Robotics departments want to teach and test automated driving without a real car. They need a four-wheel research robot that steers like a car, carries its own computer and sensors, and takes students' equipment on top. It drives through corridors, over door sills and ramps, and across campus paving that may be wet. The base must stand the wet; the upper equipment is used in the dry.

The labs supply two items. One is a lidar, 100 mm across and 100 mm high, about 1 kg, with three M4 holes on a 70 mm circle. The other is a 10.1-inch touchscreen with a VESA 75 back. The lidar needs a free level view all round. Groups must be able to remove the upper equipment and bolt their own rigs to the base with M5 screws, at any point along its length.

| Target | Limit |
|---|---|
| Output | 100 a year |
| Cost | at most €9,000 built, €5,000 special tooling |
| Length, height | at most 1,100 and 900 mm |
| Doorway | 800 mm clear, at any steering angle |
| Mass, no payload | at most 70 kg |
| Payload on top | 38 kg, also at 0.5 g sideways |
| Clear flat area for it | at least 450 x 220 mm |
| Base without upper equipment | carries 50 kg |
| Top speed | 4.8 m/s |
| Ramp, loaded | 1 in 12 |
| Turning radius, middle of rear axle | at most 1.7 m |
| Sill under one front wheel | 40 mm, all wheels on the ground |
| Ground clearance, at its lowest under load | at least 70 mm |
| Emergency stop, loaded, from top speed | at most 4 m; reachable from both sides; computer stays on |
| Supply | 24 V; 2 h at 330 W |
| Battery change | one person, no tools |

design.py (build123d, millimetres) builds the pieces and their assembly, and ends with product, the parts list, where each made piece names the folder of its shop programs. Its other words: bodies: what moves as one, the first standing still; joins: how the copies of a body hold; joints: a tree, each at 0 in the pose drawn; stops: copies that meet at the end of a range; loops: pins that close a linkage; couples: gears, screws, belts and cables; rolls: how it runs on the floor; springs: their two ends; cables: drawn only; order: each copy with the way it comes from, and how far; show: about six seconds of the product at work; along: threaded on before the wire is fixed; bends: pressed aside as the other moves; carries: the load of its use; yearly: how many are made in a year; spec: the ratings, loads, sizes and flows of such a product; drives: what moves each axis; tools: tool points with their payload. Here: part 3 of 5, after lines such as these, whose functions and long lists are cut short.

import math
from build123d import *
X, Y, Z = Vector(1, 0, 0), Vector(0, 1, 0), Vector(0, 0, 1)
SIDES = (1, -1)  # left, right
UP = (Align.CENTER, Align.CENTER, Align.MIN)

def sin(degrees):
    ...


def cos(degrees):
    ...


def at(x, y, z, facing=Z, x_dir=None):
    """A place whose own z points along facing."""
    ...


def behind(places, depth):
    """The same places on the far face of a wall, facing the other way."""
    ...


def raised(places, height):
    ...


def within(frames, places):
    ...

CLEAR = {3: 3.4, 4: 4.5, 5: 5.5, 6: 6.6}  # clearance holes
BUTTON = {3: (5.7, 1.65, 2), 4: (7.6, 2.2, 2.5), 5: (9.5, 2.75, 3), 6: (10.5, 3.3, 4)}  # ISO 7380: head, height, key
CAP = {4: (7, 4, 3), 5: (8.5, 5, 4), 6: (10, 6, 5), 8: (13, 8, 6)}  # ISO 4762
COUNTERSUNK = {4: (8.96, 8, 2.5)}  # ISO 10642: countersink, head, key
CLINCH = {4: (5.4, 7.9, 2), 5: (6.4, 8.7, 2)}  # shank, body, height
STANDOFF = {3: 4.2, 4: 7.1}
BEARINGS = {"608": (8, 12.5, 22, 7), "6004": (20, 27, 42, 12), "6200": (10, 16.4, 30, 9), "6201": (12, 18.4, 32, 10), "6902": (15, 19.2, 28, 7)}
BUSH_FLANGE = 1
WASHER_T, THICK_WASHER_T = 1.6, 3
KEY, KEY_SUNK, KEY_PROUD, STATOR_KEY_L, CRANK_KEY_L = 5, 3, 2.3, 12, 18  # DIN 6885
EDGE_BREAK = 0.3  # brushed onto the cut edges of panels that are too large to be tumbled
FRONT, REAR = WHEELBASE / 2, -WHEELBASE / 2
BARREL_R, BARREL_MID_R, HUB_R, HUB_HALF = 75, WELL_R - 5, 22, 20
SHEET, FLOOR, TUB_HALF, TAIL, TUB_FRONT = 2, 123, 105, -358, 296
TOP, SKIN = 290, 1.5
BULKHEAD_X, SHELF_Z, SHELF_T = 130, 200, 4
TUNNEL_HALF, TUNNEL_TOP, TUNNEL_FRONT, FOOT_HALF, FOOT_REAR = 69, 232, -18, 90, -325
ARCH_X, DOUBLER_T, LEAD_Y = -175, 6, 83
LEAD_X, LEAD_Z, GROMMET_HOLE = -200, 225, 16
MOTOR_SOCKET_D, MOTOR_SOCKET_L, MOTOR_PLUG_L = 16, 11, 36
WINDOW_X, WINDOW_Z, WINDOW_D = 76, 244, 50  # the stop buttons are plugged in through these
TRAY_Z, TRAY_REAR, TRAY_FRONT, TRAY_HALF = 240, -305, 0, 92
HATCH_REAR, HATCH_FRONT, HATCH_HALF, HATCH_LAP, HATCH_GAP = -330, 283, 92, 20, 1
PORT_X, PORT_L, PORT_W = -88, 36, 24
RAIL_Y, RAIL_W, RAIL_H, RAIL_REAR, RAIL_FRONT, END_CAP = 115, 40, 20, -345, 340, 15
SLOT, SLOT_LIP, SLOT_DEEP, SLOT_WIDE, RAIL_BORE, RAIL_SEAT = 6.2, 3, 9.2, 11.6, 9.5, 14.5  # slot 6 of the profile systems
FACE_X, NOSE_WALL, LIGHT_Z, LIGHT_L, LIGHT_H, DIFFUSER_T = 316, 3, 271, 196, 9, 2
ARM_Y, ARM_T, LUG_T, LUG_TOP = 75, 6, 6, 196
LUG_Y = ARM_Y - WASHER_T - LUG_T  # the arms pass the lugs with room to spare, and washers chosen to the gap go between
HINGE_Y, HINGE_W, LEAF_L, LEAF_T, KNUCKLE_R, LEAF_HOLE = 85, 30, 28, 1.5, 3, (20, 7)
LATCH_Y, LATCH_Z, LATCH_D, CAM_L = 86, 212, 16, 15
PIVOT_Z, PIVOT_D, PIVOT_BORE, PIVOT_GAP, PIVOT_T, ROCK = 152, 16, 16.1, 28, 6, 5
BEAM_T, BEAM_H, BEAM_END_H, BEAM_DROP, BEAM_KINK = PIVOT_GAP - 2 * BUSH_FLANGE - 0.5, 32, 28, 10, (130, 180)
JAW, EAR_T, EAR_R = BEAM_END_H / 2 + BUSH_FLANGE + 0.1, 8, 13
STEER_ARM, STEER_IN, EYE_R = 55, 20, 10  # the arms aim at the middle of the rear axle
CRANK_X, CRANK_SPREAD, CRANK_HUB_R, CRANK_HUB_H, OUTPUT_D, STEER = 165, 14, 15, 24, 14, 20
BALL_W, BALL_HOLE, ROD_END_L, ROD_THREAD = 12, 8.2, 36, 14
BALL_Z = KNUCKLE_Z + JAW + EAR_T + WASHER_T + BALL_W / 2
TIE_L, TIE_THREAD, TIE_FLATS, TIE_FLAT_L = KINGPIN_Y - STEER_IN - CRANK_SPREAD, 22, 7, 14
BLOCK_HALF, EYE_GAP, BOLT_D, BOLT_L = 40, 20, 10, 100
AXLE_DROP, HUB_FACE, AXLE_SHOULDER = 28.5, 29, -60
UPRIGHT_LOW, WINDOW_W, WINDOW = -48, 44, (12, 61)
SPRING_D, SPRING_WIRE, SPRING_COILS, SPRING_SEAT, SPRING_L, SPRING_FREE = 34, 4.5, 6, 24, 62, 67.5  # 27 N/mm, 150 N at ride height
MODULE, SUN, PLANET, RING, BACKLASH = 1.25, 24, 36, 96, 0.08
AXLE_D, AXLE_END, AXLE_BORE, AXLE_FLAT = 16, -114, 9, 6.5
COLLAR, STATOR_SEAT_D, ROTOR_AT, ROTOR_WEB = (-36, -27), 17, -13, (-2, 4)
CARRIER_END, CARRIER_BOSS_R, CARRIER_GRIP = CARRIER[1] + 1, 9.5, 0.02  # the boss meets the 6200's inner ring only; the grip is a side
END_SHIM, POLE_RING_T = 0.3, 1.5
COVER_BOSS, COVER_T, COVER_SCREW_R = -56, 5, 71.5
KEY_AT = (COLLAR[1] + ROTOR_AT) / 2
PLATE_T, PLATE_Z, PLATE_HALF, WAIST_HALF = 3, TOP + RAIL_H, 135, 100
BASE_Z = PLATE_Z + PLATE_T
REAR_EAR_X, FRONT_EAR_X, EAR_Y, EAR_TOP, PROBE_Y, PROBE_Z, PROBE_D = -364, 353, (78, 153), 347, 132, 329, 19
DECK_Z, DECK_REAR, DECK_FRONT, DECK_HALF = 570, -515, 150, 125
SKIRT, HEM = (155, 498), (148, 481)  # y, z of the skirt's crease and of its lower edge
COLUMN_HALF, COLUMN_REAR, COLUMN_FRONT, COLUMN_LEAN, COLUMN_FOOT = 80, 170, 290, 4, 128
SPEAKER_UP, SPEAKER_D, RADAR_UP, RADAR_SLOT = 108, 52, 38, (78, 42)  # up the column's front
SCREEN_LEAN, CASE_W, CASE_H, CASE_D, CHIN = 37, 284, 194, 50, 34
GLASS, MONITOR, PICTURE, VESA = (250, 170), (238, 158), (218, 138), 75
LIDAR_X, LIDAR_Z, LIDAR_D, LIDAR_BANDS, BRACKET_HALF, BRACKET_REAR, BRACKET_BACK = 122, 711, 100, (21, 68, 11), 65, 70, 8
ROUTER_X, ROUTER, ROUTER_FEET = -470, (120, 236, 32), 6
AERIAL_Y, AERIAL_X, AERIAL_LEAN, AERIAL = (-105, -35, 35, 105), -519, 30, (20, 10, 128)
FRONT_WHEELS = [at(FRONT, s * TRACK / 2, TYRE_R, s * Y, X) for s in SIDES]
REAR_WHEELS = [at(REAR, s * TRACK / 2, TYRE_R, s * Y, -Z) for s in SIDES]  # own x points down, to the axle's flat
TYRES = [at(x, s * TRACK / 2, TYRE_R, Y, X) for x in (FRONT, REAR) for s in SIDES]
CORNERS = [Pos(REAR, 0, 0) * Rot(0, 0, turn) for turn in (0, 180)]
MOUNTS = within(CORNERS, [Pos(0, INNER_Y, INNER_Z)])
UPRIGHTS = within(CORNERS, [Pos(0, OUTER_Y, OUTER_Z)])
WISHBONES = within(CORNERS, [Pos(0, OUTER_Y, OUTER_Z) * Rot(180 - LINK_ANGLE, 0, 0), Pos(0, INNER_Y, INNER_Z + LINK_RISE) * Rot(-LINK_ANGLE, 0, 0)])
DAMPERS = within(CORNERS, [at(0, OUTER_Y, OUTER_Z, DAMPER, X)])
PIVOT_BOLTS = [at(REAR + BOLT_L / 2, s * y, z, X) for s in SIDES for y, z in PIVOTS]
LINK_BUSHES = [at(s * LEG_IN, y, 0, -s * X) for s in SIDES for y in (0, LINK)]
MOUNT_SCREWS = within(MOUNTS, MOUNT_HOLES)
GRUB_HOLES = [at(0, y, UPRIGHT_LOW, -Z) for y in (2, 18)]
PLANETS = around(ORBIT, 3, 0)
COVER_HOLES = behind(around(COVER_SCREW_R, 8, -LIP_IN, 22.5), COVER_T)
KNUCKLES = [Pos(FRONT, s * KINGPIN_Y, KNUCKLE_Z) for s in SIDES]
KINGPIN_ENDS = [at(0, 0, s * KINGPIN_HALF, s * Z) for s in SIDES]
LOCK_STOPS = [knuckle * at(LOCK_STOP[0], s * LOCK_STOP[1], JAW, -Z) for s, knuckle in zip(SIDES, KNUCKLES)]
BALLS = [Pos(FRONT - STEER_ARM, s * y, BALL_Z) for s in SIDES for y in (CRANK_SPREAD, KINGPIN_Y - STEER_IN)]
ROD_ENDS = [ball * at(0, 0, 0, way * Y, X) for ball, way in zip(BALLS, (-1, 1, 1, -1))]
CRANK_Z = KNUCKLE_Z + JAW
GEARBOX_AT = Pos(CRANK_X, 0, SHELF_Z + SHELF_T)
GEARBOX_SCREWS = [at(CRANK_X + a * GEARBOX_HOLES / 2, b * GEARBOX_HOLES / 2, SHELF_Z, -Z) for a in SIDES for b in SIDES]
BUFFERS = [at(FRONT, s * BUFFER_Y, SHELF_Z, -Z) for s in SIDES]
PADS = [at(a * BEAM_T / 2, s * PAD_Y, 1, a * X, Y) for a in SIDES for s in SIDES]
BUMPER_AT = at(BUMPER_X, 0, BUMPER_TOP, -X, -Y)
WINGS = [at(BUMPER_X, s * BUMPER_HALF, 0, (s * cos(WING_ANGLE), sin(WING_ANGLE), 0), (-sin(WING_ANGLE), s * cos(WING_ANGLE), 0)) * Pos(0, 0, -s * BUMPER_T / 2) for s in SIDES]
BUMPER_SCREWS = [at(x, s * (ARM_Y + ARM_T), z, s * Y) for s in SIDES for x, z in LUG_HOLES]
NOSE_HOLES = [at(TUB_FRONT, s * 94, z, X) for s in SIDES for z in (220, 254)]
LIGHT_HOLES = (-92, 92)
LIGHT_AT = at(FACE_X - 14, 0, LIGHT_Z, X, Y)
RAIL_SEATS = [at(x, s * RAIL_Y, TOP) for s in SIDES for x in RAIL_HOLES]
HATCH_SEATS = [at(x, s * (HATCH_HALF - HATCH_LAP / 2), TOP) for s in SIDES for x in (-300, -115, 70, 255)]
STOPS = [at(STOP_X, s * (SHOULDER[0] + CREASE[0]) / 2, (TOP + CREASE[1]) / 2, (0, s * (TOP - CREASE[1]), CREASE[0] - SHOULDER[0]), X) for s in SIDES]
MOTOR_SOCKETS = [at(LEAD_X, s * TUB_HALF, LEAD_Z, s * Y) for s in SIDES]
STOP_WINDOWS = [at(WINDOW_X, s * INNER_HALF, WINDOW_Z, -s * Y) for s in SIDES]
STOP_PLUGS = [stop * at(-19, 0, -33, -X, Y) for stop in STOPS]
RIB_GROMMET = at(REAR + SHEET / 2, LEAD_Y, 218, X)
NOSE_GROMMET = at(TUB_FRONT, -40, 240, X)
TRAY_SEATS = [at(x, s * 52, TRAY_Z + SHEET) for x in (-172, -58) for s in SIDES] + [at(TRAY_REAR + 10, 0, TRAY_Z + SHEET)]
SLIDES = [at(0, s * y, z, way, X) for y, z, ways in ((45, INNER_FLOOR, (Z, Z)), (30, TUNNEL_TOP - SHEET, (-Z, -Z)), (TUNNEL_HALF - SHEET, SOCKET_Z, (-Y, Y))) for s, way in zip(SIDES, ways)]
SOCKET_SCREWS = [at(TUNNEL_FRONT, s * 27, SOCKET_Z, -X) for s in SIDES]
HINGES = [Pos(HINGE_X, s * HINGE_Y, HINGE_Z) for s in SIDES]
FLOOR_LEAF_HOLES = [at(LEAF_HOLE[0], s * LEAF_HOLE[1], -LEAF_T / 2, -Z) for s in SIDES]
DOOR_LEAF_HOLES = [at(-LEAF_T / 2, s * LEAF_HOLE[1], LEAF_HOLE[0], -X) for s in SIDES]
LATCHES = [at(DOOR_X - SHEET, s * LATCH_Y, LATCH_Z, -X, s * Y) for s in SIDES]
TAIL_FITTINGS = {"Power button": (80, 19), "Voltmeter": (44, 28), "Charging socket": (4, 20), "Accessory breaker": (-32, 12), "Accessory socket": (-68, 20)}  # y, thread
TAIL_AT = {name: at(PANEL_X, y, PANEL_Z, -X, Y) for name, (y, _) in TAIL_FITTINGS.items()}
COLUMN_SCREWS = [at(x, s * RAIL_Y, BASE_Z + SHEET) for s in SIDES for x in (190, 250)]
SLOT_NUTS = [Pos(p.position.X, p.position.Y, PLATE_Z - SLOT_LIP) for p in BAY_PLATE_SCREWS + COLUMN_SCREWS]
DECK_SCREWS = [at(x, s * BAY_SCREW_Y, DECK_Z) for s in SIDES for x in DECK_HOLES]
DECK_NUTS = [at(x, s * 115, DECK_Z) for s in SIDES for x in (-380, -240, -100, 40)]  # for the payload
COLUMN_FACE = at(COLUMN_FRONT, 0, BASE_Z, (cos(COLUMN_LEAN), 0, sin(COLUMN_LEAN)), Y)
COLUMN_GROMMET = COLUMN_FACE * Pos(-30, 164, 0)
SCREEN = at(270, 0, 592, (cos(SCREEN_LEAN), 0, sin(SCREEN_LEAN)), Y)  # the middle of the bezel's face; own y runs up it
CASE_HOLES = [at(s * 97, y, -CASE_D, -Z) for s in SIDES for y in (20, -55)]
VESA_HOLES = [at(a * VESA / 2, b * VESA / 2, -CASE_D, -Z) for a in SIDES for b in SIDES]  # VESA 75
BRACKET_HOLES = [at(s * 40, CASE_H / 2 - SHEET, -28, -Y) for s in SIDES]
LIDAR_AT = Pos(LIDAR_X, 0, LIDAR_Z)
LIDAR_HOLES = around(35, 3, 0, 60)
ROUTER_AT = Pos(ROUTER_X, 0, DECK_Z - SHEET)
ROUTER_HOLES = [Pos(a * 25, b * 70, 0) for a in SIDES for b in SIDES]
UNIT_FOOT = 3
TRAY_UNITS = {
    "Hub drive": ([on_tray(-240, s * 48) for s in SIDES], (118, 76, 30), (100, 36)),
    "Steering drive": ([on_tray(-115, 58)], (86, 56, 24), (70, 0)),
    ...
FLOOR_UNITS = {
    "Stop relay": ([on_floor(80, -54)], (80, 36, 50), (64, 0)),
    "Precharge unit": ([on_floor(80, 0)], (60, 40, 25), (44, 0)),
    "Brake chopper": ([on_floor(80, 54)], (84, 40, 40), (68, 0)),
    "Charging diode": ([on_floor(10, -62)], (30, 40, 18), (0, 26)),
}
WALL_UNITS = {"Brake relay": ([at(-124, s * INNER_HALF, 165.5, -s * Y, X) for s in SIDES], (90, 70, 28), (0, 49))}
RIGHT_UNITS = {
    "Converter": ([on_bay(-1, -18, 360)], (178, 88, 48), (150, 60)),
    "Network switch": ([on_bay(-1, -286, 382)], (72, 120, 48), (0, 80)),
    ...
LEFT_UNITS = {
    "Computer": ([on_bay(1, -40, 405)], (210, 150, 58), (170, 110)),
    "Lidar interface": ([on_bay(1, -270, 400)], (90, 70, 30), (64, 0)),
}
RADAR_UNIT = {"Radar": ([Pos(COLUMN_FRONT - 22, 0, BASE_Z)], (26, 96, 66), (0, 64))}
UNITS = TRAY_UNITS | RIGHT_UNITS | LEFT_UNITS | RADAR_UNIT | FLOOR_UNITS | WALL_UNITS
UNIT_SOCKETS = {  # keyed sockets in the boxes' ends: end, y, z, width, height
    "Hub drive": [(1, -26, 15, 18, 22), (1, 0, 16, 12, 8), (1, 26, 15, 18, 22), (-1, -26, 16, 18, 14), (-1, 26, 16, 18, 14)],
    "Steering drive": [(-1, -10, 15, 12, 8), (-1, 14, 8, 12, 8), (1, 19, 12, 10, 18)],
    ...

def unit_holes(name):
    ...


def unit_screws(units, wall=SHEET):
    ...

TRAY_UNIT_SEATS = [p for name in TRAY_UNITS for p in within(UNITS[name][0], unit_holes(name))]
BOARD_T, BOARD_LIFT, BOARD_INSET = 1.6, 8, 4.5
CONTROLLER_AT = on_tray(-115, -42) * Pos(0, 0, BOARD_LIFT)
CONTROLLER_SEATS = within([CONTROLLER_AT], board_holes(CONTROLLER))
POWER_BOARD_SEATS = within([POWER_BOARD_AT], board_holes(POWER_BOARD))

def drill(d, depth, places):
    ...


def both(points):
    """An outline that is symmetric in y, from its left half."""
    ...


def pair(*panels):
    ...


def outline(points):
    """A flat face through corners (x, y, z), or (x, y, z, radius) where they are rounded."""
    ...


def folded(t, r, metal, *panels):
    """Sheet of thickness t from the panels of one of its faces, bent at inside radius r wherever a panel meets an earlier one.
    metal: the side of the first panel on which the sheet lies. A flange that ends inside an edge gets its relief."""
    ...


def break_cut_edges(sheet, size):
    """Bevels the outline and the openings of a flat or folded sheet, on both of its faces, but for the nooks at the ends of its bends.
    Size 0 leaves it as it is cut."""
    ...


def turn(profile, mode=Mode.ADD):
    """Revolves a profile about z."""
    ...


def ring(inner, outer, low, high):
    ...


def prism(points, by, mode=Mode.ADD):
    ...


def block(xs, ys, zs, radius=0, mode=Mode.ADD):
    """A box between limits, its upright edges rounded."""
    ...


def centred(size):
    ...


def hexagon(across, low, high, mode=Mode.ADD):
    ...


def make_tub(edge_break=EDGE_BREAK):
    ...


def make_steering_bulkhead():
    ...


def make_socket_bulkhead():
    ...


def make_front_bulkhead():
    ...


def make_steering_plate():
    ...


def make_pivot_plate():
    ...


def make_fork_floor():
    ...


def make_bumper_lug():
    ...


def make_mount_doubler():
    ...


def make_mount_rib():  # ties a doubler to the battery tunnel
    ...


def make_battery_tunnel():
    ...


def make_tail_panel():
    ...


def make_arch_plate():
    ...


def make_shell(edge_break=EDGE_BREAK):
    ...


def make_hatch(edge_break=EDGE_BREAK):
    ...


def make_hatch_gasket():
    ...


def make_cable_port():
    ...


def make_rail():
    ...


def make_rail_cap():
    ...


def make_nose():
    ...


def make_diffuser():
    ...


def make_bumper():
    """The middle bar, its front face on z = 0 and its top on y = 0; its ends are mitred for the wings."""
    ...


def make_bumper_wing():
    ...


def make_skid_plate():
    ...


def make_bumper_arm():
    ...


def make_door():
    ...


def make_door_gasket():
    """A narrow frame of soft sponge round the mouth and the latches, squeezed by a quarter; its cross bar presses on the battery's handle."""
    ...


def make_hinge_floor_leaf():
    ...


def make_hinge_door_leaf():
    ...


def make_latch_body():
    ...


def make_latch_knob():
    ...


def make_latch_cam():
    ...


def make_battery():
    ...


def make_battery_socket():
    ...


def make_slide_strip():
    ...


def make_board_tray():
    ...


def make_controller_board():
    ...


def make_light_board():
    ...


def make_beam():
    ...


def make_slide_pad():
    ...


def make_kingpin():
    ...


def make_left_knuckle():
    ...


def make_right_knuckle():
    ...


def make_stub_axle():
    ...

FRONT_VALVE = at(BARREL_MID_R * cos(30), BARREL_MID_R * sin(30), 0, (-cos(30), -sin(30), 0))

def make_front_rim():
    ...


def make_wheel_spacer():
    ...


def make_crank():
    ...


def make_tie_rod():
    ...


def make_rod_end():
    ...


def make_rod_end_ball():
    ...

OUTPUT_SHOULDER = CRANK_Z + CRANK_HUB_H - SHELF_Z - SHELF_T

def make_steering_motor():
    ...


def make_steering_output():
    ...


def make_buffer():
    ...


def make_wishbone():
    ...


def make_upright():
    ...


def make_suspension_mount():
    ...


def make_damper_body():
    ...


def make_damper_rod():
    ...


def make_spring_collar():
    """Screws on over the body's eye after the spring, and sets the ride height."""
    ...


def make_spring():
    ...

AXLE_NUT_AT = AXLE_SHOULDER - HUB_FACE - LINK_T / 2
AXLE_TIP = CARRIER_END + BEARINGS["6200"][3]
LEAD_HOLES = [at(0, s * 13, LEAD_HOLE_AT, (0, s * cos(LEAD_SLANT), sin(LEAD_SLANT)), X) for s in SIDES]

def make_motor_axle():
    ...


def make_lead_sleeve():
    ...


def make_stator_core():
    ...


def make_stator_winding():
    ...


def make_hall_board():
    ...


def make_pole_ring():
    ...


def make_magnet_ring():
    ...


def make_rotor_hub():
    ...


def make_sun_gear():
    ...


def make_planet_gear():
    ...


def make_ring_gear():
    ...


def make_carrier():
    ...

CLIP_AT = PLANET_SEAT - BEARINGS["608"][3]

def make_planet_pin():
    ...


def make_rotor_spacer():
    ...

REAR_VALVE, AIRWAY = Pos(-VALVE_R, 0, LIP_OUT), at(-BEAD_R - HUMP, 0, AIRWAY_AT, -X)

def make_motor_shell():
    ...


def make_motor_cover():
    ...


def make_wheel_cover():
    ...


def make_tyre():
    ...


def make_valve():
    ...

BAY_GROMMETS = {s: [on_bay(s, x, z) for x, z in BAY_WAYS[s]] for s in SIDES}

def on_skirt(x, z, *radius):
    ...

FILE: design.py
def make_deck(edge_break=EDGE_BREAK):
    crease = [(x, *SKIRT) for x in (29, -278)]
    with BuildPart() as deck:
        edge = [on_skirt(DECK_REAR, DECK_Z), on_skirt(DECK_FRONT, DECK_Z)]
        skirt = [edge[0], on_skirt(DECK_FRONT - 5, DECK_Z), on_skirt(DECK_FRONT - 7, 541, 4), *crease, on_skirt(DECK_REAR - 8, 549, 4)]
        hem = [*crease, (-243, *HEM, 4), (-31, *HEM, 4)]
        lip = both([(DECK_FRONT, DECK_HALF - 6, DECK_Z), (DECK_FRONT, DECK_HALF - 6, DECK_Z - 24, 3)])
        add(folded(SHEET, SHEET, -Z, both(edge), lip, *pair(skirt, hem)))
        for y in AERIAL_Y:
            block((DECK_REAR - 10, AERIAL_X + 20), (y - 7, y + 7), (DECK_Z - SHEET, DECK_Z), 2, Mode.SUBTRACT)
        break_cut_edges(deck.part, edge_break)
        drill(CLEAR[4], SHEET, within([ROUTER_AT], ROUTER_HOLES))
        drill(CLINCH[5][0], SHEET, DECK_NUTS)
        sink = COUNTERSUNK[4][0] / 2
        with Locations(*DECK_SCREWS):  # countersunk right through the sheet
            Cone(sink - 3, sink + 3, 6, mode=Mode.SUBTRACT)
    return deck.part


def on_screen(x, y, z, *radius):
    return (*(SCREEN * Pos(x, y, z)).position, *radius)


def make_column():
    normal, seat, low = Vector(cos(COLUMN_LEAN), 0, sin(COLUMN_LEAN)), -CASE_D - SHEET, BASE_Z + SHEET
    # how far down the screen's back the leaning front meets it
    brow = normal.dot(COLUMN_FACE.position - Vector(on_screen(0, 0, seat))) / normal.dot(Vector(-sin(SCREEN_LEAN), 0, cos(SCREEN_LEAN)))
    nape, toe = 40, COLUMN_FRONT - 8
    with BuildPart() as column:
        front = both([tuple((COLUMN_FACE * Pos(COLUMN_HALF, up, 0)).position) for up in (6, 178)])
        side = [tuple((COLUMN_FACE * Pos(COLUMN_HALF, SHEET / cos(COLUMN_LEAN), 0)).position), on_screen(COLUMN_HALF, brow, seat), on_screen(COLUMN_HALF, nape, seat), (COLUMN_REAR, COLUMN_HALF, low)]
        foot = [(COLUMN_REAR, COLUMN_HALF, low), (toe, COLUMN_HALF, low), (toe, COLUMN_FOOT, low, 6), (COLUMN_REAR, COLUMN_FOOT, low, 6)]
        head = [on_screen(COLUMN_HALF, nape, seat), on_screen(COLUMN_HALF, brow + 8, seat), on_screen(108, brow + 8, seat, 4), on_screen(108, nape, seat, 4)]
        add(folded(SHEET, SHEET, -normal, front, *pair(side, foot, head)))
        with BuildSketch(Plane(COLUMN_FACE)):
            with Locations((0, SPEAKER_UP)):
                Circle(SPEAKER_D / 2)
            with Locations((0, RADAR_UP)):
                SlotOverall(*RADAR_SLOT)
        extrude(amount=-SHEET, mode=Mode.SUBTRACT)
        with BuildSketch(Plane.XZ):  # vents in both sides
            with Locations((231, 370)):
                with GridLocations(9, 17, 10, 5):
                    SlotOverall(13, 3.5, rotation=90)
        extrude(amount=COLUMN_HALF, both=True, mode=Mode.SUBTRACT)
        drill(GROMMET_HOLE, SHEET, [COLUMN_GROMMET])
        drill(CLEAR[5], SHEET, COLUMN_SCREWS)
        drill(CLEAR[4], SHEET, within([SCREEN], CASE_HOLES))
    return column.part


CASE_WAYS = [at(x, -CASE_H / 2, -28, -Y) for x in (-124, -40, 40)]  # the leads, and the driver for the lidar bracket's screws


def make_screen_case():
    x, y, rim, gap = CASE_W / 2, CASE_H / 2, -SHEET, 4.5
    with BuildPart() as case:
        ends = [[(-x + gap, s * y, -CASE_D), (x - gap, s * y, -CASE_D), (x - gap, s * y, rim), (-x + gap, s * y, rim)] for s in SIDES]
        sides = [[(s * x, -y + gap, -CASE_D), (s * x, y - gap, -CASE_D), (s * x, y - gap, -CASE_D + 6), (s * x, y, -CASE_D + 6), (s * x, y, rim), (s * x, -y, rim), (s * x, -y, -CASE_D + 6), (s * x, -y + gap, -CASE_D + 6)] for s in SIDES]
        add(folded(SHEET, SHEET, Z, both([(-x, y, -CASE_D), (x, y, -CASE_D)]), *ends, *sides))
        with BuildSketch(Plane.YZ):  # windows for the screen's keys and ports
            with Locations((75, -25), (-66, -25)):
                RectangleRounded(15, 30, 2)
        extrude(amount=x, both=True, mode=Mode.SUBTRACT)
        drill(CLINCH[4][0], SHEET, CASE_HOLES)
        drill(CLEAR[4], SHEET, VESA_HOLES)
        drill(CLEAR[5], SHEET, BRACKET_HOLES)
        drill(GROMMET_HOLE, SHEET, CASE_WAYS)
    return case.part


def make_bezel(edge_break=EDGE_BREAK):
    x, low = CASE_W / 2, -CASE_H / 2 - 3
    chin = (low - CHIN * cos(SCREEN_LEAN), -CHIN * sin(SCREEN_LEAN), 5)
    with BuildPart() as bezel:
        add(folded(SHEET, 4, -Z, [(-x, low, 0), (x, low, 0), (x, CASE_H / 2, 0, 3), (-x, CASE_H / 2, 0, 3)], [(-x, low, 0), (x, low, 0), (x, *chin), (-x, *chin)]))
        block(centred(MONITOR[0] + 0.6), centred(MONITOR[1] + 0.6), (-SHEET, 0), 3, Mode.SUBTRACT)
        break_cut_edges(bezel.part, edge_break)
    return bezel.part


def make_touchscreen():
    with BuildPart() as monitor:
        block(centred(GLASS[0]), centred(GLASS[1]), (0, 2), 2)
        block(centred(PICTURE[0] + 2.4), centred(PICTURE[1] + 2.4), (1, 2), mode=Mode.SUBTRACT)
        block(centred(MONITOR[0]), centred(MONITOR[1]), (-20, 0), 3)
        block(centred(VESA + 20), centred(VESA + 20), (SHEET - CASE_D, -20), 8)
        drill(4, 12, VESA_HOLES)
    return monitor.part


def make_touchscreen_glass():
    with BuildPart() as glass:
        block(centred(PICTURE[0]), centred(PICTURE[1]), (1, 2))
    return glass.part


def make_lidar_bracket():
    rise = (LIDAR_Z - on_screen(0, 0, -BRACKET_BACK)[2]) / cos(SCREEN_LEAN)
    brow, sole = on_screen(BRACKET_HALF, rise, -BRACKET_BACK), on_screen(BRACKET_HALF, CASE_H / 2, -BRACKET_BACK)
    inner = BRACKET_HALF - 5
    with BuildPart() as bracket:
        top = both([(BRACKET_REAR, BRACKET_HALF, LIDAR_Z), brow])
        slope = both([on_screen(inner, rise, -BRACKET_BACK), on_screen(inner, rise - 5, -BRACKET_BACK), on_screen(BRACKET_HALF, rise - 5, -BRACKET_BACK), sole])
        foot = both([sole, on_screen(BRACKET_HALF, CASE_H / 2, 6 - CASE_D, 4)])
        web = [(BRACKET_REAR, BRACKET_HALF, LIDAR_Z), (brow[0] - 6, BRACKET_HALF, LIDAR_Z), on_screen(BRACKET_HALF, rise - 8, -BRACKET_BACK - SHEET - 0.5, 2),
               on_screen(BRACKET_HALF, CASE_H / 2 + 6, -BRACKET_BACK - SHEET - 0.5, 2), (BRACKET_REAR, BRACKET_HALF, LIDAR_Z - 10, 2)]
        add(folded(SHEET, SHEET, -Z, top, slope, foot, *pair(web)))
        with BuildSketch(Plane(SCREEN * Pos(0, (rise + CASE_H / 2) / 2 + 2, -BRACKET_BACK))):
            SlotOverall(30, 9, rotation=90)
        extrude(amount=-SHEET, mode=Mode.SUBTRACT)
        drill(CLINCH[5][0], 2 * SHEET, within([SCREEN], BRACKET_HOLES))
        drill(CLEAR[4], SHEET, within([LIDAR_AT], LIDAR_HOLES))
        drill(GROMMET_HOLE, SHEET, [LIDAR_AT])  # for the lidar's lead
    return bracket.part


def make_lidar_base():
    with BuildPart() as base:
        turn([(0, 0), (LIDAR_D / 2, 0, 1), (LIDAR_D / 2, LIDAR_BANDS[0], 1), (0, LIDAR_BANDS[0])])
        drill(4, 8, LIDAR_HOLES)
    return base.part


def make_lidar_window():
    with BuildPart() as window:
        turn(ring(0, LIDAR_D / 2 - 2, LIDAR_BANDS[0], sum(LIDAR_BANDS[:2])))
    return window.part


def make_lidar_cap():
    with BuildPart() as cap:
        turn([(0, sum(LIDAR_BANDS[:2])), (LIDAR_D / 2, sum(LIDAR_BANDS[:2]), 1), (LIDAR_D / 2, sum(LIDAR_BANDS), 3), (0, sum(LIDAR_BANDS))])
    return cap.part


def make_router():
    with BuildPart() as router:
        block(centred(ROUTER[0]), centred(ROUTER[1]), (-ROUTER_FEET - ROUTER[2], -ROUTER_FEET), 6)
        fillet(router.edges().group_by(Axis.Z)[0], 4)
        with Locations(*raised(ROUTER_HOLES, -ROUTER_FEET)):
            Cylinder(6, ROUTER_FEET, align=UP)
        drill(4, 8, ROUTER_HOLES)
    return router.part


def make_aerial():
    half, thick, long = AERIAL[0] / 2, AERIAL[1], AERIAL[2]
    dx, dz = long * sin(AERIAL_LEAN), long * cos(AERIAL_LEAN)
    with BuildPart() as aerial:
        loft([outline(both([(x - half, thick / 2, z, 2), (x + half, thick / 2, z, 2)])) for x, z in ((0, 0), (dx, dz))], ruled=True)
    return aerial.part


def make_probe():
    with BuildPart() as probe:
        turn([(0, -20), (6, -20), (6, -14), (PROBE_D / 2 + 0.2, -14, 1), (PROBE_D / 2 + 0.2, 0), (11.5, 0), (11.5, 2.5, 1), (7.5, 2.5), (7.5, 2), (0, 2)])
    return probe.part


def make_speaker():
    with BuildPart() as speaker:
        turn([(0, -18), (14, -18), (14, -11), (SPEAKER_D / 2 + 3, -3), (SPEAKER_D / 2 + 3, 0), (SPEAKER_D / 2 - 1, 0), (8, -4), (0, -2)])
    return speaker.part


def unit_box(name, radius=2):
    """The case of a bought unit, with its fixing holes and sockets."""
    length, width, height = UNITS[name][1]
    block(centred(length), centred(width), (0, height), radius)
    if name in TRAY_UNITS:
        drill(CLEAR[4], UNIT_FOOT, unit_holes(name))
        drill(9, height - UNIT_FOOT, raised(unit_holes(name), height))
    else:
        drill(4, 7, unit_holes(name))
    for end, y, z, wide, high in UNIT_SOCKETS.get(name, ()):
        for wall, mode in ((1, Mode.ADD), (0, Mode.SUBTRACT)):
            a, b = wide / 2 + wall, high / 2 + wall
            keyed = ((-a, -b), (a, -b), (a, b - 2), (a - 2, b), (-a, b))
            prism([(end * length / 2, y + u, z + v) for u, v in keyed], X * end * 3, mode)
    return length, width, height


def grooves(length, depth, top, rows, width=3):
    for y in rows:
        block(centred(length), (y - width / 2, y + width / 2), (top - depth, top), mode=Mode.SUBTRACT)


def make_converter():
    with BuildPart() as case:
        length, width, height = unit_box("Converter", 1)
        block(centred(length - 2), centred(width - 2), (9, height - 1), mode=Mode.SUBTRACT)
        mesh = [outline([(x + a, y + b, height) for a, b in ((3.4, 0), (0, 3.4), (-3.4, 0), (0, -3.4))])
                for row in range(-8, 9) for column in range(-18, 19) if (row + column) % 2 == 0 for x, y in [(4.5 * column, 4.5 * row)]]
        extrude(mesh, 1, -Z, mode=Mode.SUBTRACT)
        block((length / 2 - 1, length / 2), centred(52), (9, 26), mode=Mode.SUBTRACT)
    return case.part


def make_converter_works():
    length, width, height = UNITS["Converter"][1]
    with BuildPart() as works:
        block(centred(length - 6), centred(width - 6), (9, height - 6), 2)
        block((0, length / 2 + 10), centred(50), (9, 25))  # screw terminals
        for k in range(-2, 3):
            block((length / 2 + 2, length / 2 + 10), (9.5 * k - 3.8, 9.5 * k + 3.8), (18, 25), mode=Mode.SUBTRACT)
    return works.part


def make_network_switch():
    with BuildPart() as case:
        length, width, height = unit_box("Network switch")
        grooves(length, 0.8, height, (-42, -14, 14, 42), 1.5)
        for k in range(-2, 3):
            block((-length / 2, 8 - length / 2), (18 * k - 7, 18 * k + 7), (18, 30), mode=Mode.SUBTRACT)
    return case.part


def make_fuse_box():
    with BuildPart() as case:
        length, width, height = unit_box("Fuse box", 4)
        block((-10, 32), (-width / 2 - 42, -width / 2 + 8), (0, 22), 3)  # its plug
    return case.part


def make_finned(name, fins, depth):
    with BuildPart() as case:
        length, width, height = unit_box(name)
        grooves(length, depth, height, [width / (fins + 1) * (k - (fins - 1) / 2) for k in range(fins)])
    return case.part

def make_usb_hub():
    with BuildPart() as case:
        length, width, height = unit_box("USB hub", 1)
        block((length / 2 - 6, length / 2), centred(width - 4), (4, height - 2), mode=Mode.SUBTRACT)
    return case.part


def make_plain(name):
    with BuildPart() as case:
        unit_box(name, 3)
    return case.part


def make_receiver():
    with BuildPart() as receiver:
        block(centred(40), centred(24), (0, 12), 2)
    return receiver.part


# ================================================================ panel fittings
def make_stop_body():
    with BuildPart() as body:
        turn([(0, -13), (11, -13), (11, 0), (20, 0), (20, 2.5, 1), (13, 4), (13, 9), (8.1, 9), (8.1, 0), (0, 0)])
    return body.part


def make_stop_head():
    with BuildPart() as head:
        turn([(0, 5), (8, 5), (8, 14), (16, 14, 1), (16, 21, 3), (8, 23), (0, 23.5)])
    return head.part


def make_stop_contacts():
    with BuildPart() as contacts:
        block(centred(29), centred(29), (-19, -13), 2)
        block(centred(38), centred(20), (-47, -19))
        prism(both([(-19, 6, -33 + z, 1.5) for z in centred(8)]), X * 6, Mode.SUBTRACT)  # its socket
    return contacts.part


def make_ring_nut(thread, height):
    with BuildPart() as nut:
        hexagon(thread + 3.5, 0, height)
        drill(thread, height, [Pos(0, 0, 0)])
    return nut.part


def make_fitting(name, proud, hollow):
    """A round panel fitting: its flange lies on z = 0, its thread behind."""
    r = TAIL_FITTINGS[name][1] / 2
    with BuildPart() as fitting:
        turn([(0, -24), (r - 2, -24), (r - 2, -12), (r, -12), (r, 0), (r + 2, 0), (r + 2, 2, 0.6), (r, 2), (r, proud), (r - 1.5, proud), (r - 1.5, proud - hollow), (0, proud - hollow)])
    return fitting.part


def make_accessory_plug():
    with BuildPart() as plug:
        turn([(0, 2), (8.4, 2), (8.4, 10), (10, 10), (10, 3), (12, 3), (12, 14), (9, 14), (9, 34), (5, 42), (0, 42)])
    return plug.part


def make_grommet(hole=GROMMET_HOLE):
    with BuildPart() as grommet:
        r = hole / 2
        turn([(r - 2, -SHEET - 2), (r - 0.5, -SHEET - 2), (r + 1, -SHEET), (r, -SHEET), (r, 0), (r + 2.5, 0), (r + 2.5, 2, 0.8), (r - 2, 2)])
    return grommet.part


def make_motor_socket():
    r = MOTOR_SOCKET_D / 2
    with BuildPart() as socket:
        turn([(0, -MOTOR_SOCKET_L), (r, -MOTOR_SOCKET_L, 0.6), (r, 0), (r + 2, 0), (r + 2, 2, 0.6), (r, 2), (r, 10), (r - 1.5, 10, 0.5), (r - 1.5, 2), (0, 2)])
    return socket.part


def make_motor_plug():  # slim enough for the axle's nut and the upright's bore
    r = MOTOR_SOCKET_D / 2 - 1.5
    with BuildPart() as plug:
        turn([(0, 2), (r + 0.03, 2, 0.5), (r + 0.03, 10), (r + 0.4, 10), (r + 0.4, 26), (5, MOTOR_PLUG_L), (0, MOTOR_PLUG_L)])
    return plug.part


def make_stop_plug():
    with BuildPart() as plug:
        block(centred(12.06), centred(8.06), (-6, 0), 1.5)
        block(centred(14), centred(10), (0, 12), 1.5)
    return plug.part


# ================================================================ standard parts
def make_button_screw(d, length):
    head, height, key = BUTTON[d]
    with BuildPart() as screw:
        turn([(0, -length), (d / 2, -length, 0.1 * d), (d / 2, 0), (head / 2, 0), (head / 2, 0.15 * height), (0.42 * head, 0.55 * height), (0.23 * head, height), (0, height)])
        hexagon(key, 0.35 * height, height, Mode.SUBTRACT)
    return screw.part


def make_countersunk_screw(d, length):
    """Its flush top lies on z = 0."""
    sink, head, key = COUNTERSUNK[d]
    with BuildPart() as screw:
        turn([(0, -length), (d / 2, -length, 0.1 * d), (d / 2, (d - sink) / 2), (head / 2, (head - sink) / 2), (head / 2, 0), (0, 0)])
        hexagon(key, -1.5, 0, Mode.SUBTRACT)
    return screw.part


def make_cap_screw(d, length):
    head, height, key = CAP[d]
    with BuildPart() as screw:
        turn([(0, -length), (d / 2, -length, 0.08 * d), (d / 2, 0), (head / 2, 0), (head / 2, height, 0.1 * d), (0, height)])
        hexagon(key, 0.45 * height, height, Mode.SUBTRACT)
    return screw.part


def make_set_screw(d, length):
    with BuildPart() as screw:
        turn([(0, -length), (d / 2, -length, 0.6), (d / 2, 0), (0, 0)])
        hexagon(d / 2, -d / 2, 0, Mode.SUBTRACT)
    return screw.part


def make_tapping_screw(length):
    with BuildPart() as screw:
        turn([(0, -length), (0.3, -length), (1.45, 2.3 - length), (1.45, 0), (2.75, 0), (2.75, 2.2, 0.9), (0, 2.2)])
    return screw.part


def make_shoulder_screw(d, length, thread, thread_l, neck, neck_l, head, height, key):
    with BuildPart() as screw:
        turn([(0, -thread_l), (thread / 2, -thread_l, 0.8), (thread / 2, -neck_l), (neck / 2, -neck_l), (neck / 2, 0), (d / 2, 0, 0.3), (d / 2, length), (head / 2, length), (head / 2, length + height, 0.7), (0, length + height)])
        hexagon(key, length + 0.4 * height, length + height, Mode.SUBTRACT)
    return screw.part


def make_nut(d, across, height, collar=0):
    with BuildPart() as nut:
        hexagon(across, 0, height)
        turn([(0, 0), (across / 2, 0), (across * 0.58, 0.1 * d), (across * 0.58, height - 0.1 * d), (across / 2, height), (0, height)], Mode.INTERSECT)
        if collar:
            turn([(0, height), (0.47 * across, height), (0.4 * across, height + collar), (0, height + collar)])
        drill(d, height + collar, [Pos(0, 0, 0)])
    return nut.part


def make_washer(bore, outside, thickness):
    with BuildPart() as washer:
        turn(ring(bore / 2, outside / 2, 0, thickness))
    return washer.part


def make_clinch_nut(d):
    shank, body, height = CLINCH[d]
    with BuildPart() as nut:
        turn([(d / 2, -0.9), (shank / 2, -0.9), (shank / 2, 0), (body / 2, 0), (body / 2, height), (d / 2, height)])
    return nut.part


def make_standoff(d, length):
    with BuildPart() as standoff:
        turn(ring(d / 2, STANDOFF[d] / 2, 0, length))
    return standoff.part


def make_inner_ring(number):
    bore, land, _, width = BEARINGS[number]
    with BuildPart() as inner:
        turn([(bore / 2, 0, 0.3), (land / 2, 0), (land / 2, width), (bore / 2, width, 0.3)])
    return inner.part


def make_outer_ring(number):
    _, land, outside, width = BEARINGS[number]
    shield = (land + 3 * outside) / 8 - 0.8
    with BuildPart() as outer:
        turn([(land / 2 + 0.05, 0.3), (shield, 0.3), (shield, 0), (outside / 2, 0, 0.3), (outside / 2, width, 0.3), (shield, width), (shield, width - 0.3), (land / 2 + 0.05, width - 0.3)])
    return outer.part


def make_bush(bore, length):
    r = bore / 2
    with BuildPart() as bush:
        turn([(r, BUSH_FLANGE - length), (r + 1, BUSH_FLANGE - length, 0.3), (r + 1, 0), (r + 4, 0), (r + 4, BUSH_FLANGE), (r, BUSH_FLANGE, 0.5)])
    return bush.part


def make_shaft_seal():
    with BuildPart() as seal:
        turn([(11.5, 0), (17.5, 0), (17.5, 7, 0.5), (16, 7), (16, 1.8), (12, 1.8), (12.5, 6.5), (11.6, 6.5), (10, 5), (11.4, 2)])
    return seal.part


def make_key(length):
    with BuildPart() as key:
        with BuildSketch():
            SlotOverall(length, KEY)
        extrude(amount=KEY)
    return key.part


def make_circlip():
    with BuildPart() as clip:
        with BuildSketch():
            with Locations((0, 0.3)):
                Circle(5)
            with Locations((0, -5)):
                RectangleRounded(6.6, 3.6, 1)
            Circle(3.8, mode=Mode.SUBTRACT)
            with Locations((0, -5)):
                Rectangle(1.8, 6, mode=Mode.SUBTRACT)
        extrude(amount=0.8)
    return clip.part


def make_slot_nut():
    with BuildPart() as nut:
        prism(both([(-6, 3.5, -5), (-6, 5.3, -3.2), (-6, 5.3, 0), (-6, 2.95, 0), (-6, 2.95, 0.9)]), X * 17)
        with Locations((8.5, 0, -4.7)):
            Sphere(1.5)
        drill(5, 6, [Pos(0, 0, 0)])
    return nut.part


# ================================================================ assembly
HERE = [Location()]


def copies(piece, places=HERE):
    return [place * piece for place in places]


def along(frames, *heights):
    return within(frames, [Pos(0, 0, z) for z in heights])


def unit(name):
    return UNITS[name][0]


FLANKS = within(CORNERS, [Pos(-REAR, 0, 0)])
HINGE_SCREWS = within(HINGES, FLOOR_LEAF_HOLES) + within(HINGES, DOOR_LEAF_HOLES)
UNIT_SCREWS = raised(TRAY_UNIT_SEATS, UNIT_FOOT) + unit_screws(RIGHT_UNITS | LEFT_UNITS) + unit_screws(RADAR_UNIT, PLATE_T) + unit_screws(FLOOR_UNITS | WALL_UNITS)
PLANET_AT = within(REAR_WHEELS, PLANETS)
WHEEL_BEARINGS = along(FRONT_WHEELS, -HUB_HALF, HUB_HALF - BEARINGS["6201"][3])
ROTOR_BEARINGS = along(REAR_WHEELS, ROTOR_AT, ROTOR_AT + BEARINGS["6902"][3])
COVER_BEARINGS = along(REAR_WHEELS, COLLAR[0] - BEARINGS["6004"][3])
BEAM_AT = Pos(FRONT, 0, PIVOT_Z)
PIVOT_REAR = FRONT - PIVOT_GAP / 2 - PIVOT_T
RAIL_AT = [Pos(0, s * RAIL_Y, TOP) for s in SIDES]
RECEIVER_AT = at(TUB_FRONT, 25, 226, X, Y)
SPEAKER_AT = COLUMN_FACE * Pos(0, SPEAKER_UP, -SHEET)

if __name__ == "__main__":
    assembly = Compound(children=[
        Location() * make_tub(),  # Tub-1
        Location() * make_steering_bulkhead(),  # Steering bulkhead-1
        Location() * make_steering_plate(),  # Steering plate-1
        *copies(make_pivot_plate(), [Pos(x, 0, 0) for x in (PIVOT_REAR, FRONT + PIVOT_GAP / 2)]),  # Pivot plate
        Location() * make_fork_floor(),  # Fork floor-1
        *copies(make_bumper_lug(), [Pos(0, y, 0) for y in (LUG_Y, -LUG_Y - LUG_T)]),  # Bumper lug
        Location() * make_front_bulkhead(),  # Front bulkhead-1
        Location() * make_battery_tunnel(),  # Battery tunnel-1
        Location() * make_socket_bulkhead(),  # Socket bulkhead-1
        Location() * make_tail_panel(),  # Tail panel-1
        *copies(make_arch_plate(), [Pos(ARCH_X + 3, 0, 0), Pos(ARCH_X + 3 + SHEET, 0, 0) * Rot(0, 0, 180)]),  # Arch plate
        *copies(make_clinch_nut(5), behind(RAIL_SEATS, SKIN + SHEET)),  # Rail nut
        *copies(make_mount_doubler(), FLANKS),  # Mount doubler
        *copies(make_mount_rib(), FLANKS),  # Mount rib
        *copies(make_clinch_nut(4), behind(NOSE_HOLES, SHEET)),  # Nose nut
        *copies(make_clinch_nut(4), behind(HINGE_SCREWS, LEAF_T + SHEET)),  # Hinge nut
        *copies(make_standoff(4, TRAY_Z - TUNNEL_TOP + SHEET), raised(TRAY_SEATS, TUNNEL_TOP - TRAY_Z - 2 * SHEET)),  # Tray standoff
        *copies(make_grommet(), [NOSE_GROMMET] + BAY_GROMMETS[1] + BAY_GROMMETS[-1]),  # Grommet
        *copies(make_grommet(), [*within(FLANKS, [RIB_GROMMET]), COLUMN_GROMMET, SCREEN * CASE_WAYS[0]]),  # Lead grommet
        *copies(make_grommet(WINDOW_D), STOP_WINDOWS),  # Window grommet
        *copies(make_motor_socket(), MOTOR_SOCKETS),  # Motor socket
        *copies(make_ring_nut(MOTOR_SOCKET_D, 3), behind(MOTOR_SOCKETS, SHEET)),  # Motor socket nut
        *copies(make_motor_plug(), MOTOR_SOCKETS),  # Motor plug
        *copies(make_slide_strip(), SLIDES),  # Slide strip
        Location() * make_battery_socket(),  # Battery socket-1
        *copies(make_button_screw(4, 8), SOCKET_SCREWS),  # Socket screw
        Location() * make_battery(),  # Battery-1
        Location() * make_door(),  # Door-1
        Location() * make_door_gasket(),  # Door gasket-1
        *copies(make_hinge_floor_leaf(), HINGES),  # Hinge floor leaf
        *copies(make_hinge_door_leaf(), HINGES),  # Hinge door leaf
        *copies(make_button_screw(4, 6), HINGE_SCREWS),  # Hinge screw
        *copies(make_latch_body(), LATCHES),  # Latch body
        *copies(make_latch_knob(), LATCHES),  # Latch knob
        *copies(make_latch_cam(), LATCHES),  # Latch cam
        *copies(make_ring_nut(LATCH_D, 2.5), behind(LATCHES, SHEET)),  # Latch nut
        TAIL_AT["Power button"] * make_fitting("Power button", 2.5, 0.3),  # Power button-1
        TAIL_AT["Voltmeter"] * make_fitting("Voltmeter", 3, 0.8),  # Voltmeter-1
        TAIL_AT["Charging socket"] * make_fitting("Charging socket", 10, 8),  # Charging socket-1
        TAIL_AT["Accessory socket"] * make_fitting("Accessory socket", 10, 8),  # Accessory socket-1
        TAIL_AT["Accessory breaker"] * make_fitting("Accessory breaker", 9, 0.3),  # Accessory breaker-1
        *copies(make_ring_nut(12, 3), behind([TAIL_AT["Accessory breaker"]], SHEET)),  # Breaker nut
        *copies(make_ring_nut(19, 3), behind([TAIL_AT["Power button"]], SHEET)),  # Power button nut
        *copies(make_ring_nut(28, 3), behind([TAIL_AT["Voltmeter"]], SHEET)),  # Voltmeter nut
        *copies(make_ring_nut(20, 3), behind([TAIL_AT["Charging socket"], TAIL_AT["Accessory socket"]], SHEET)),  # Socket nut
        TAIL_AT["Accessory socket"] * make_accessory_plug(),  # Accessory plug-1

        Location() * make_board_tray(),  # Board tray-1
        *copies(make_button_screw(4, 8), TRAY_SEATS),  # Tray screw
        *copies(make_finned("Hub drive", 9, 6), unit("Hub drive")),  # Hub drive
        *copies(make_finned("Steering drive", 7, 5), unit("Steering drive")),  # Steering drive
        *copies(make_plain("Contactor"), unit("Contactor")),  # Contactor
        *copies(make_plain("Main fuse"), unit("Main fuse")),  # Main fuse
        *copies(make_plain("Accessory relay"), unit("Accessory relay")),  # Accessory relay
        *copies(make_plain("Drive fuses"), unit("Drive fuses")),  # Drive fuses
        *copies(make_plain("Stop relay"), unit("Stop relay")),  # Stop relay
        *copies(make_plain("Precharge unit"), unit("Precharge unit")),  # Precharge unit
        *copies(make_finned("Brake chopper", 5, 10), unit("Brake chopper")),  # Brake chopper
        *copies(make_plain("Charging diode"), unit("Charging diode")),  # Charging diode
        *copies(make_plain("Brake relay"), unit("Brake relay")),  # Brake relay
        *copies(make_clinch_nut(4), behind(TRAY_UNIT_SEATS, SHEET)),  # Tray nut
        *copies(make_button_screw(4, 8), UNIT_SCREWS),  # Unit screw
        CONTROLLER_AT * make_controller_board(),  # Controller board-1
        *copies(make_standoff(3, BOARD_LIFT + SHEET), raised(CONTROLLER_SEATS + POWER_BOARD_SEATS, -BOARD_LIFT - SHEET)),  # Board standoff
        *copies(make_button_screw(3, 6), raised(CONTROLLER_SEATS + POWER_BOARD_SEATS, BOARD_T)),  # Board screw
        RECEIVER_AT * make_receiver(),  # Receiver-1

        Location() * make_shell(),  # Shell-1
        *copies(make_clinch_nut(4), behind(HATCH_SEATS, SKIN)),  # Hatch nut
        *copies(make_stop_body(), STOPS),  # Emergency stop body
        *copies(make_stop_head(), STOPS),  # Emergency stop head
        *copies(make_ring_nut(22, 5), behind(STOPS, SKIN)),  # Emergency stop nut
        *copies(make_stop_contacts(), STOPS),  # Emergency stop contacts
        *copies(make_stop_plug(), STOP_PLUGS),  # Stop plug
        Location() * make_hatch_gasket(),  # Hatch gasket-1
        *copies(make_washer(5.3, 10, HATCH_GAP), HATCH_SEATS),  # Hatch washer
        Location() * make_hatch(),  # Hatch-1
        Pos(PORT_X, 0, TOP + HATCH_GAP + SKIN) * make_cable_port(),  # Cable port-1
        *copies(make_button_screw(4, 8), raised(HATCH_SEATS, HATCH_GAP + SKIN)),  # Hatch screw
        *copies(make_rail(), RAIL_AT),  # Rail
        *copies(make_cap_screw(5, 12), raised(RAIL_SEATS, RAIL_H - RAIL_SEAT)),  # Rail screw
        *copies(make_slot_nut(), SLOT_NUTS),  # Slot nut
        *copies(make_rail_cap(), within(RAIL_AT, [Pos(RAIL_FRONT, 0, 0), Pos(RAIL_REAR, 0, 0) * Rot(0, 0, 180)])),  # Rail cap
        Location() * make_nose(),  # Nose-1
        at(FACE_X - 1.5, 0, LIGHT_Z, X, Y) * make_diffuser(),  # Diffuser-1
        LIGHT_AT * make_light_board(),  # Light board-1
        *copies(make_tapping_screw(9.5), behind([LIGHT_AT * Pos(x, 0, 0) for x in LIGHT_HOLES], 0)),  # Light screw
        *copies(make_button_screw(4, 10), raised(NOSE_HOLES, 4)),  # Nose screw
        BUMPER_AT * make_bumper(),  # Bumper-1
        *copies(make_bumper_wing(), WINGS),  # Bumper wing
        *copies(make_bumper_arm(), [Pos(0, y, 0) for y in (ARM_Y, -ARM_Y - ARM_T)]),  # Bumper arm
        Location() * make_skid_plate(),  # Skid plate-1
        *copies(make_washer(6.4, 12, WASHER_T), behind(BUMPER_SCREWS, ARM_T)),  # Bumper shim
        *copies(make_button_screw(6, 16), BUMPER_SCREWS),  # Bumper screw

        GEARBOX_AT * make_steering_motor(),  # Steering motor-1
        GEARBOX_AT * make_steering_output(),  # Steering output-1
        *copies(make_cap_screw(5, 12), GEARBOX_SCREWS),  # Gearbox screw
        GEARBOX_AT * at(OUTPUT_D / 2 - KEY_SUNK, 0, OUTPUT_SHOULDER - CRANK_HUB_H / 2, X, Z) * make_key(CRANK_KEY_L),  # Crank key-1
        Pos(CRANK_X, 0, CRANK_Z) * make_crank(),  # Crank-1
        at(CRANK_X, 0, CRANK_Z, -Z) * make_washer(6.4, 17, THICK_WASHER_T),  # Crank washer-1
        at(CRANK_X, 0, CRANK_Z - THICK_WASHER_T, -Z) * make_button_screw(6, 16),  # Crank screw-1
        *copies(make_buffer(), BUFFERS),  # Beam buffer
        *copies(make_nut(6, 10, 5.2, 1.8), behind(BUFFERS, SHELF_T)),  # Buffer nut
        BEAM_AT * make_beam(),  # Beam-1
        *copies(make_bush(PIVOT_D, 12), [BEAM_AT * at(s * BEAM_T / 2, 0, 0, s * X) for s in SIDES]),  # Beam bush
        *copies(make_slide_pad(), within([BEAM_AT], PADS)),  # Slide pad
        at(PIVOT_REAR, 0, PIVOT_Z, X) * make_shoulder_screw(PIVOT_D, PIVOT_GAP + 2 * PIVOT_T, 12, 18, 9.6, 4, 24, 10, 8),  # Beam pivot-1
        at(PIVOT_REAR, 0, PIVOT_Z, -X) * make_washer(13, 24, 2.5),  # Pivot washer-1
        at(PIVOT_REAR - 2.5, 0, PIVOT_Z, -X) * make_nut(12, 18, 10.8, 3.6),  # Pivot nut-1
        KNUCKLES[0] * make_left_knuckle(),  # Left knuckle-1
        KNUCKLES[1] * make_right_knuckle(),  # Right knuckle-1
        *copies(make_bush(BOLT_D, 9), within(KNUCKLES, [at(0, 0, s * JAW, -s * Z) for s in SIDES])),  # Kingpin bush
        *copies(make_kingpin(), KNUCKLES),  # Kingpin
        *copies(make_washer(6.4, 17, THICK_WASHER_T), within(KNUCKLES, KINGPIN_ENDS)),  # Kingpin washer
        *copies(make_cap_screw(6, 12), within(KNUCKLES, raised(KINGPIN_ENDS, THICK_WASHER_T))),  # Kingpin screw
        *copies(make_cap_screw(6, 8), LOCK_STOPS),  # Lock stop screw
        *copies(make_tie_rod(), [at(FRONT - STEER_ARM, s * (CRANK_SPREAD + TIE_L / 2), BALL_Z, s * Y, X) for s in SIDES]),  # Tie rod
        *copies(make_rod_end(), ROD_ENDS[::2]),  # Rod end
        *copies(make_rod_end_ball(), ROD_ENDS[::2]),  # Rod end ball
        *copies(make_nut(8, 13, 4), behind(ROD_ENDS[::2], ROD_END_L)),  # Jam nut
        *copies(make_rod_end(), ROD_ENDS[1::2]),  # Outer rod end
        *copies(make_rod_end_ball(), ROD_ENDS[1::2]),  # Outer rod end ball
        *copies(make_nut(8, 13, 4), behind(ROD_ENDS[1::2], ROD_END_L)),  # Outer jam nut
        *copies(make_washer(8.4, 16, WASHER_T), raised(BALLS, -BALL_W / 2 - WASHER_T)),  # Ball washer
        *copies(make_cap_screw(8, 35), behind(BALLS, BALL_Z - CRANK_Z)),  # Ball screw
        *copies(make_nut(8, 13, 6.8, 2.4), raised(BALLS, BALL_W / 2)),  # Ball nut
        *copies(make_stub_axle(), FRONT_WHEELS),  # Stub axle
        *copies(make_front_rim(), FRONT_WHEELS),  # Front rim
        *copies(make_inner_ring("6201"), WHEEL_BEARINGS),  # Wheel bearing inner
        *copies(make_outer_ring("6201"), WHEEL_BEARINGS),  # Wheel bearing outer
        *copies(make_wheel_spacer(), FRONT_WHEELS),  # Wheel spacer
        *copies(make_washer(13, 24, 2.5), along(FRONT_WHEELS, HUB_HALF)),  # Wheel washer
        *copies(make_nut(12, 18, 10.8, 3.6), along(FRONT_WHEELS, HUB_HALF + 2.5)),  # Wheel nut
        *copies(make_valve(), within(FRONT_WHEELS, [FRONT_VALVE])),  # Front valve
        *copies(make_tyre(), TYRES),  # Tyre

        *copies(make_suspension_mount(), MOUNTS),  # Suspension mount
        *copies(make_button_screw(6, 16), MOUNT_SCREWS),  # Mount screw
        *copies(make_wishbone(), WISHBONES),  # Wishbone
        *copies(make_bush(BOLT_D, 9), within(WISHBONES, LINK_BUSHES)),  # Wishbone bush
        *copies(make_upright(), UPRIGHTS),  # Upright
        *copies(make_shoulder_screw(BOLT_D, BOLT_L, 8, 13, 6.25, 1.5, 16, 7, 5), raised(PIVOT_BOLTS, -BOLT_L)),  # Pivot bolt
        *copies(make_washer(8.4, 16, WASHER_T), behind(PIVOT_BOLTS, BOLT_L)),  # Bolt washer
        *copies(make_nut(8, 13, 6.8, 2.4), behind(PIVOT_BOLTS, BOLT_L + WASHER_T)),  # Bolt nut
        *copies(make_damper_body(), DAMPERS),  # Damper body
        *copies(make_damper_rod(), DAMPERS),  # Damper rod
        *copies(make_spring(), along(DAMPERS, SPRING_SEAT)),  # Spring
        *copies(make_spring_collar(), along(DAMPERS, SPRING_SEAT + SPRING_L)),  # Spring collar

        *copies(make_motor_axle(), REAR_WHEELS),  # Motor axle
        *copies(make_nut(AXLE_D, 24, 14.8), behind(REAR_WHEELS, -AXLE_NUT_AT)),  # Axle nut
        *copies(make_set_screw(8, 12), within(UPRIGHTS, raised(GRUB_HOLES, UPRIGHT_LOW + AXLE_DROP + AXLE_FLAT + 12))),  # Axle set screw
        *copies(make_key(STATOR_KEY_L), within(REAR_WHEELS, [at(STATOR_SEAT_D / 2 - KEY_SUNK, 0, KEY_AT, X, Z)])),  # Stator key
        *copies(make_lead_sleeve(), within(REAR_WHEELS, LEAD_HOLES)),  # Lead sleeve
        *copies(make_stator_core(), REAR_WHEELS),  # Stator
        *copies(make_stator_winding(), REAR_WHEELS),  # Stator winding
        *copies(make_hall_board(), REAR_WHEELS),  # Hall encoder board
        *copies(make_magnet_ring(), REAR_WHEELS),  # Rotor
        *copies(make_pole_ring(), REAR_WHEELS),  # Encoder ring
        *copies(make_rotor_hub(), REAR_WHEELS),  # Rotor hub
        *copies(make_inner_ring("6902"), ROTOR_BEARINGS),  # Rotor bearing inner
        *copies(make_outer_ring("6902"), ROTOR_BEARINGS),  # Rotor bearing outer
        *copies(make_sun_gear(), REAR_WHEELS),  # Sun gear
        *copies(make_rotor_spacer(), REAR_WHEELS),  # Rotor spacer
        *copies(make_carrier(), REAR_WHEELS),  # Planet carrier
        *copies(make_planet_pin(), PLANET_AT),  # Planet pin
        *copies(make_planet_gear(), within(PLANET_AT, [Rot(0, 0, 180 / PLANET)])),  # Planet gear
        *copies(make_inner_ring("608"), raised(PLANET_AT, CLIP_AT)),  # Planet bearing inner
        *copies(make_outer_ring("608"), raised(PLANET_AT, CLIP_AT)),  # Planet bearing outer
        *copies(make_circlip(), raised(PLANET_AT, CLIP_AT - 0.85)),  # Planet circlip
        *copies(make_ring_gear(), within(REAR_WHEELS, [Rot(0, 0, 180 / RING)])),  # Ring gear
        *copies(make_motor_shell(), REAR_WHEELS),  # Motor shell
        *copies(make_inner_ring("6200"), along(REAR_WHEELS, CARRIER_END)),  # Shell bearing inner
        *copies(make_outer_ring("6200"), along(REAR_WHEELS, CARRIER_END)),  # Shell bearing outer
        *copies(make_washer(25, 29.8, END_SHIM), along(REAR_WHEELS, AXLE_TIP)),  # Bearing shim
        *copies(make_motor_cover(), REAR_WHEELS),  # Motor cover
        *copies(make_inner_ring("6004"), COVER_BEARINGS),  # Cover bearing inner
        *copies(make_outer_ring("6004"), COVER_BEARINGS),  # Cover bearing outer
        *copies(make_shaft_seal(), along(REAR_WHEELS, COVER_BOSS)),  # Axle seal
        *copies(make_cap_screw(4, 12), within(REAR_WHEELS, COVER_HOLES)),  # Cover screw
        *copies(make_valve(), within(REAR_WHEELS, [REAR_VALVE])),  # Rear valve
        *copies(make_wheel_cover(), REAR_WHEELS),  # Wheel cover
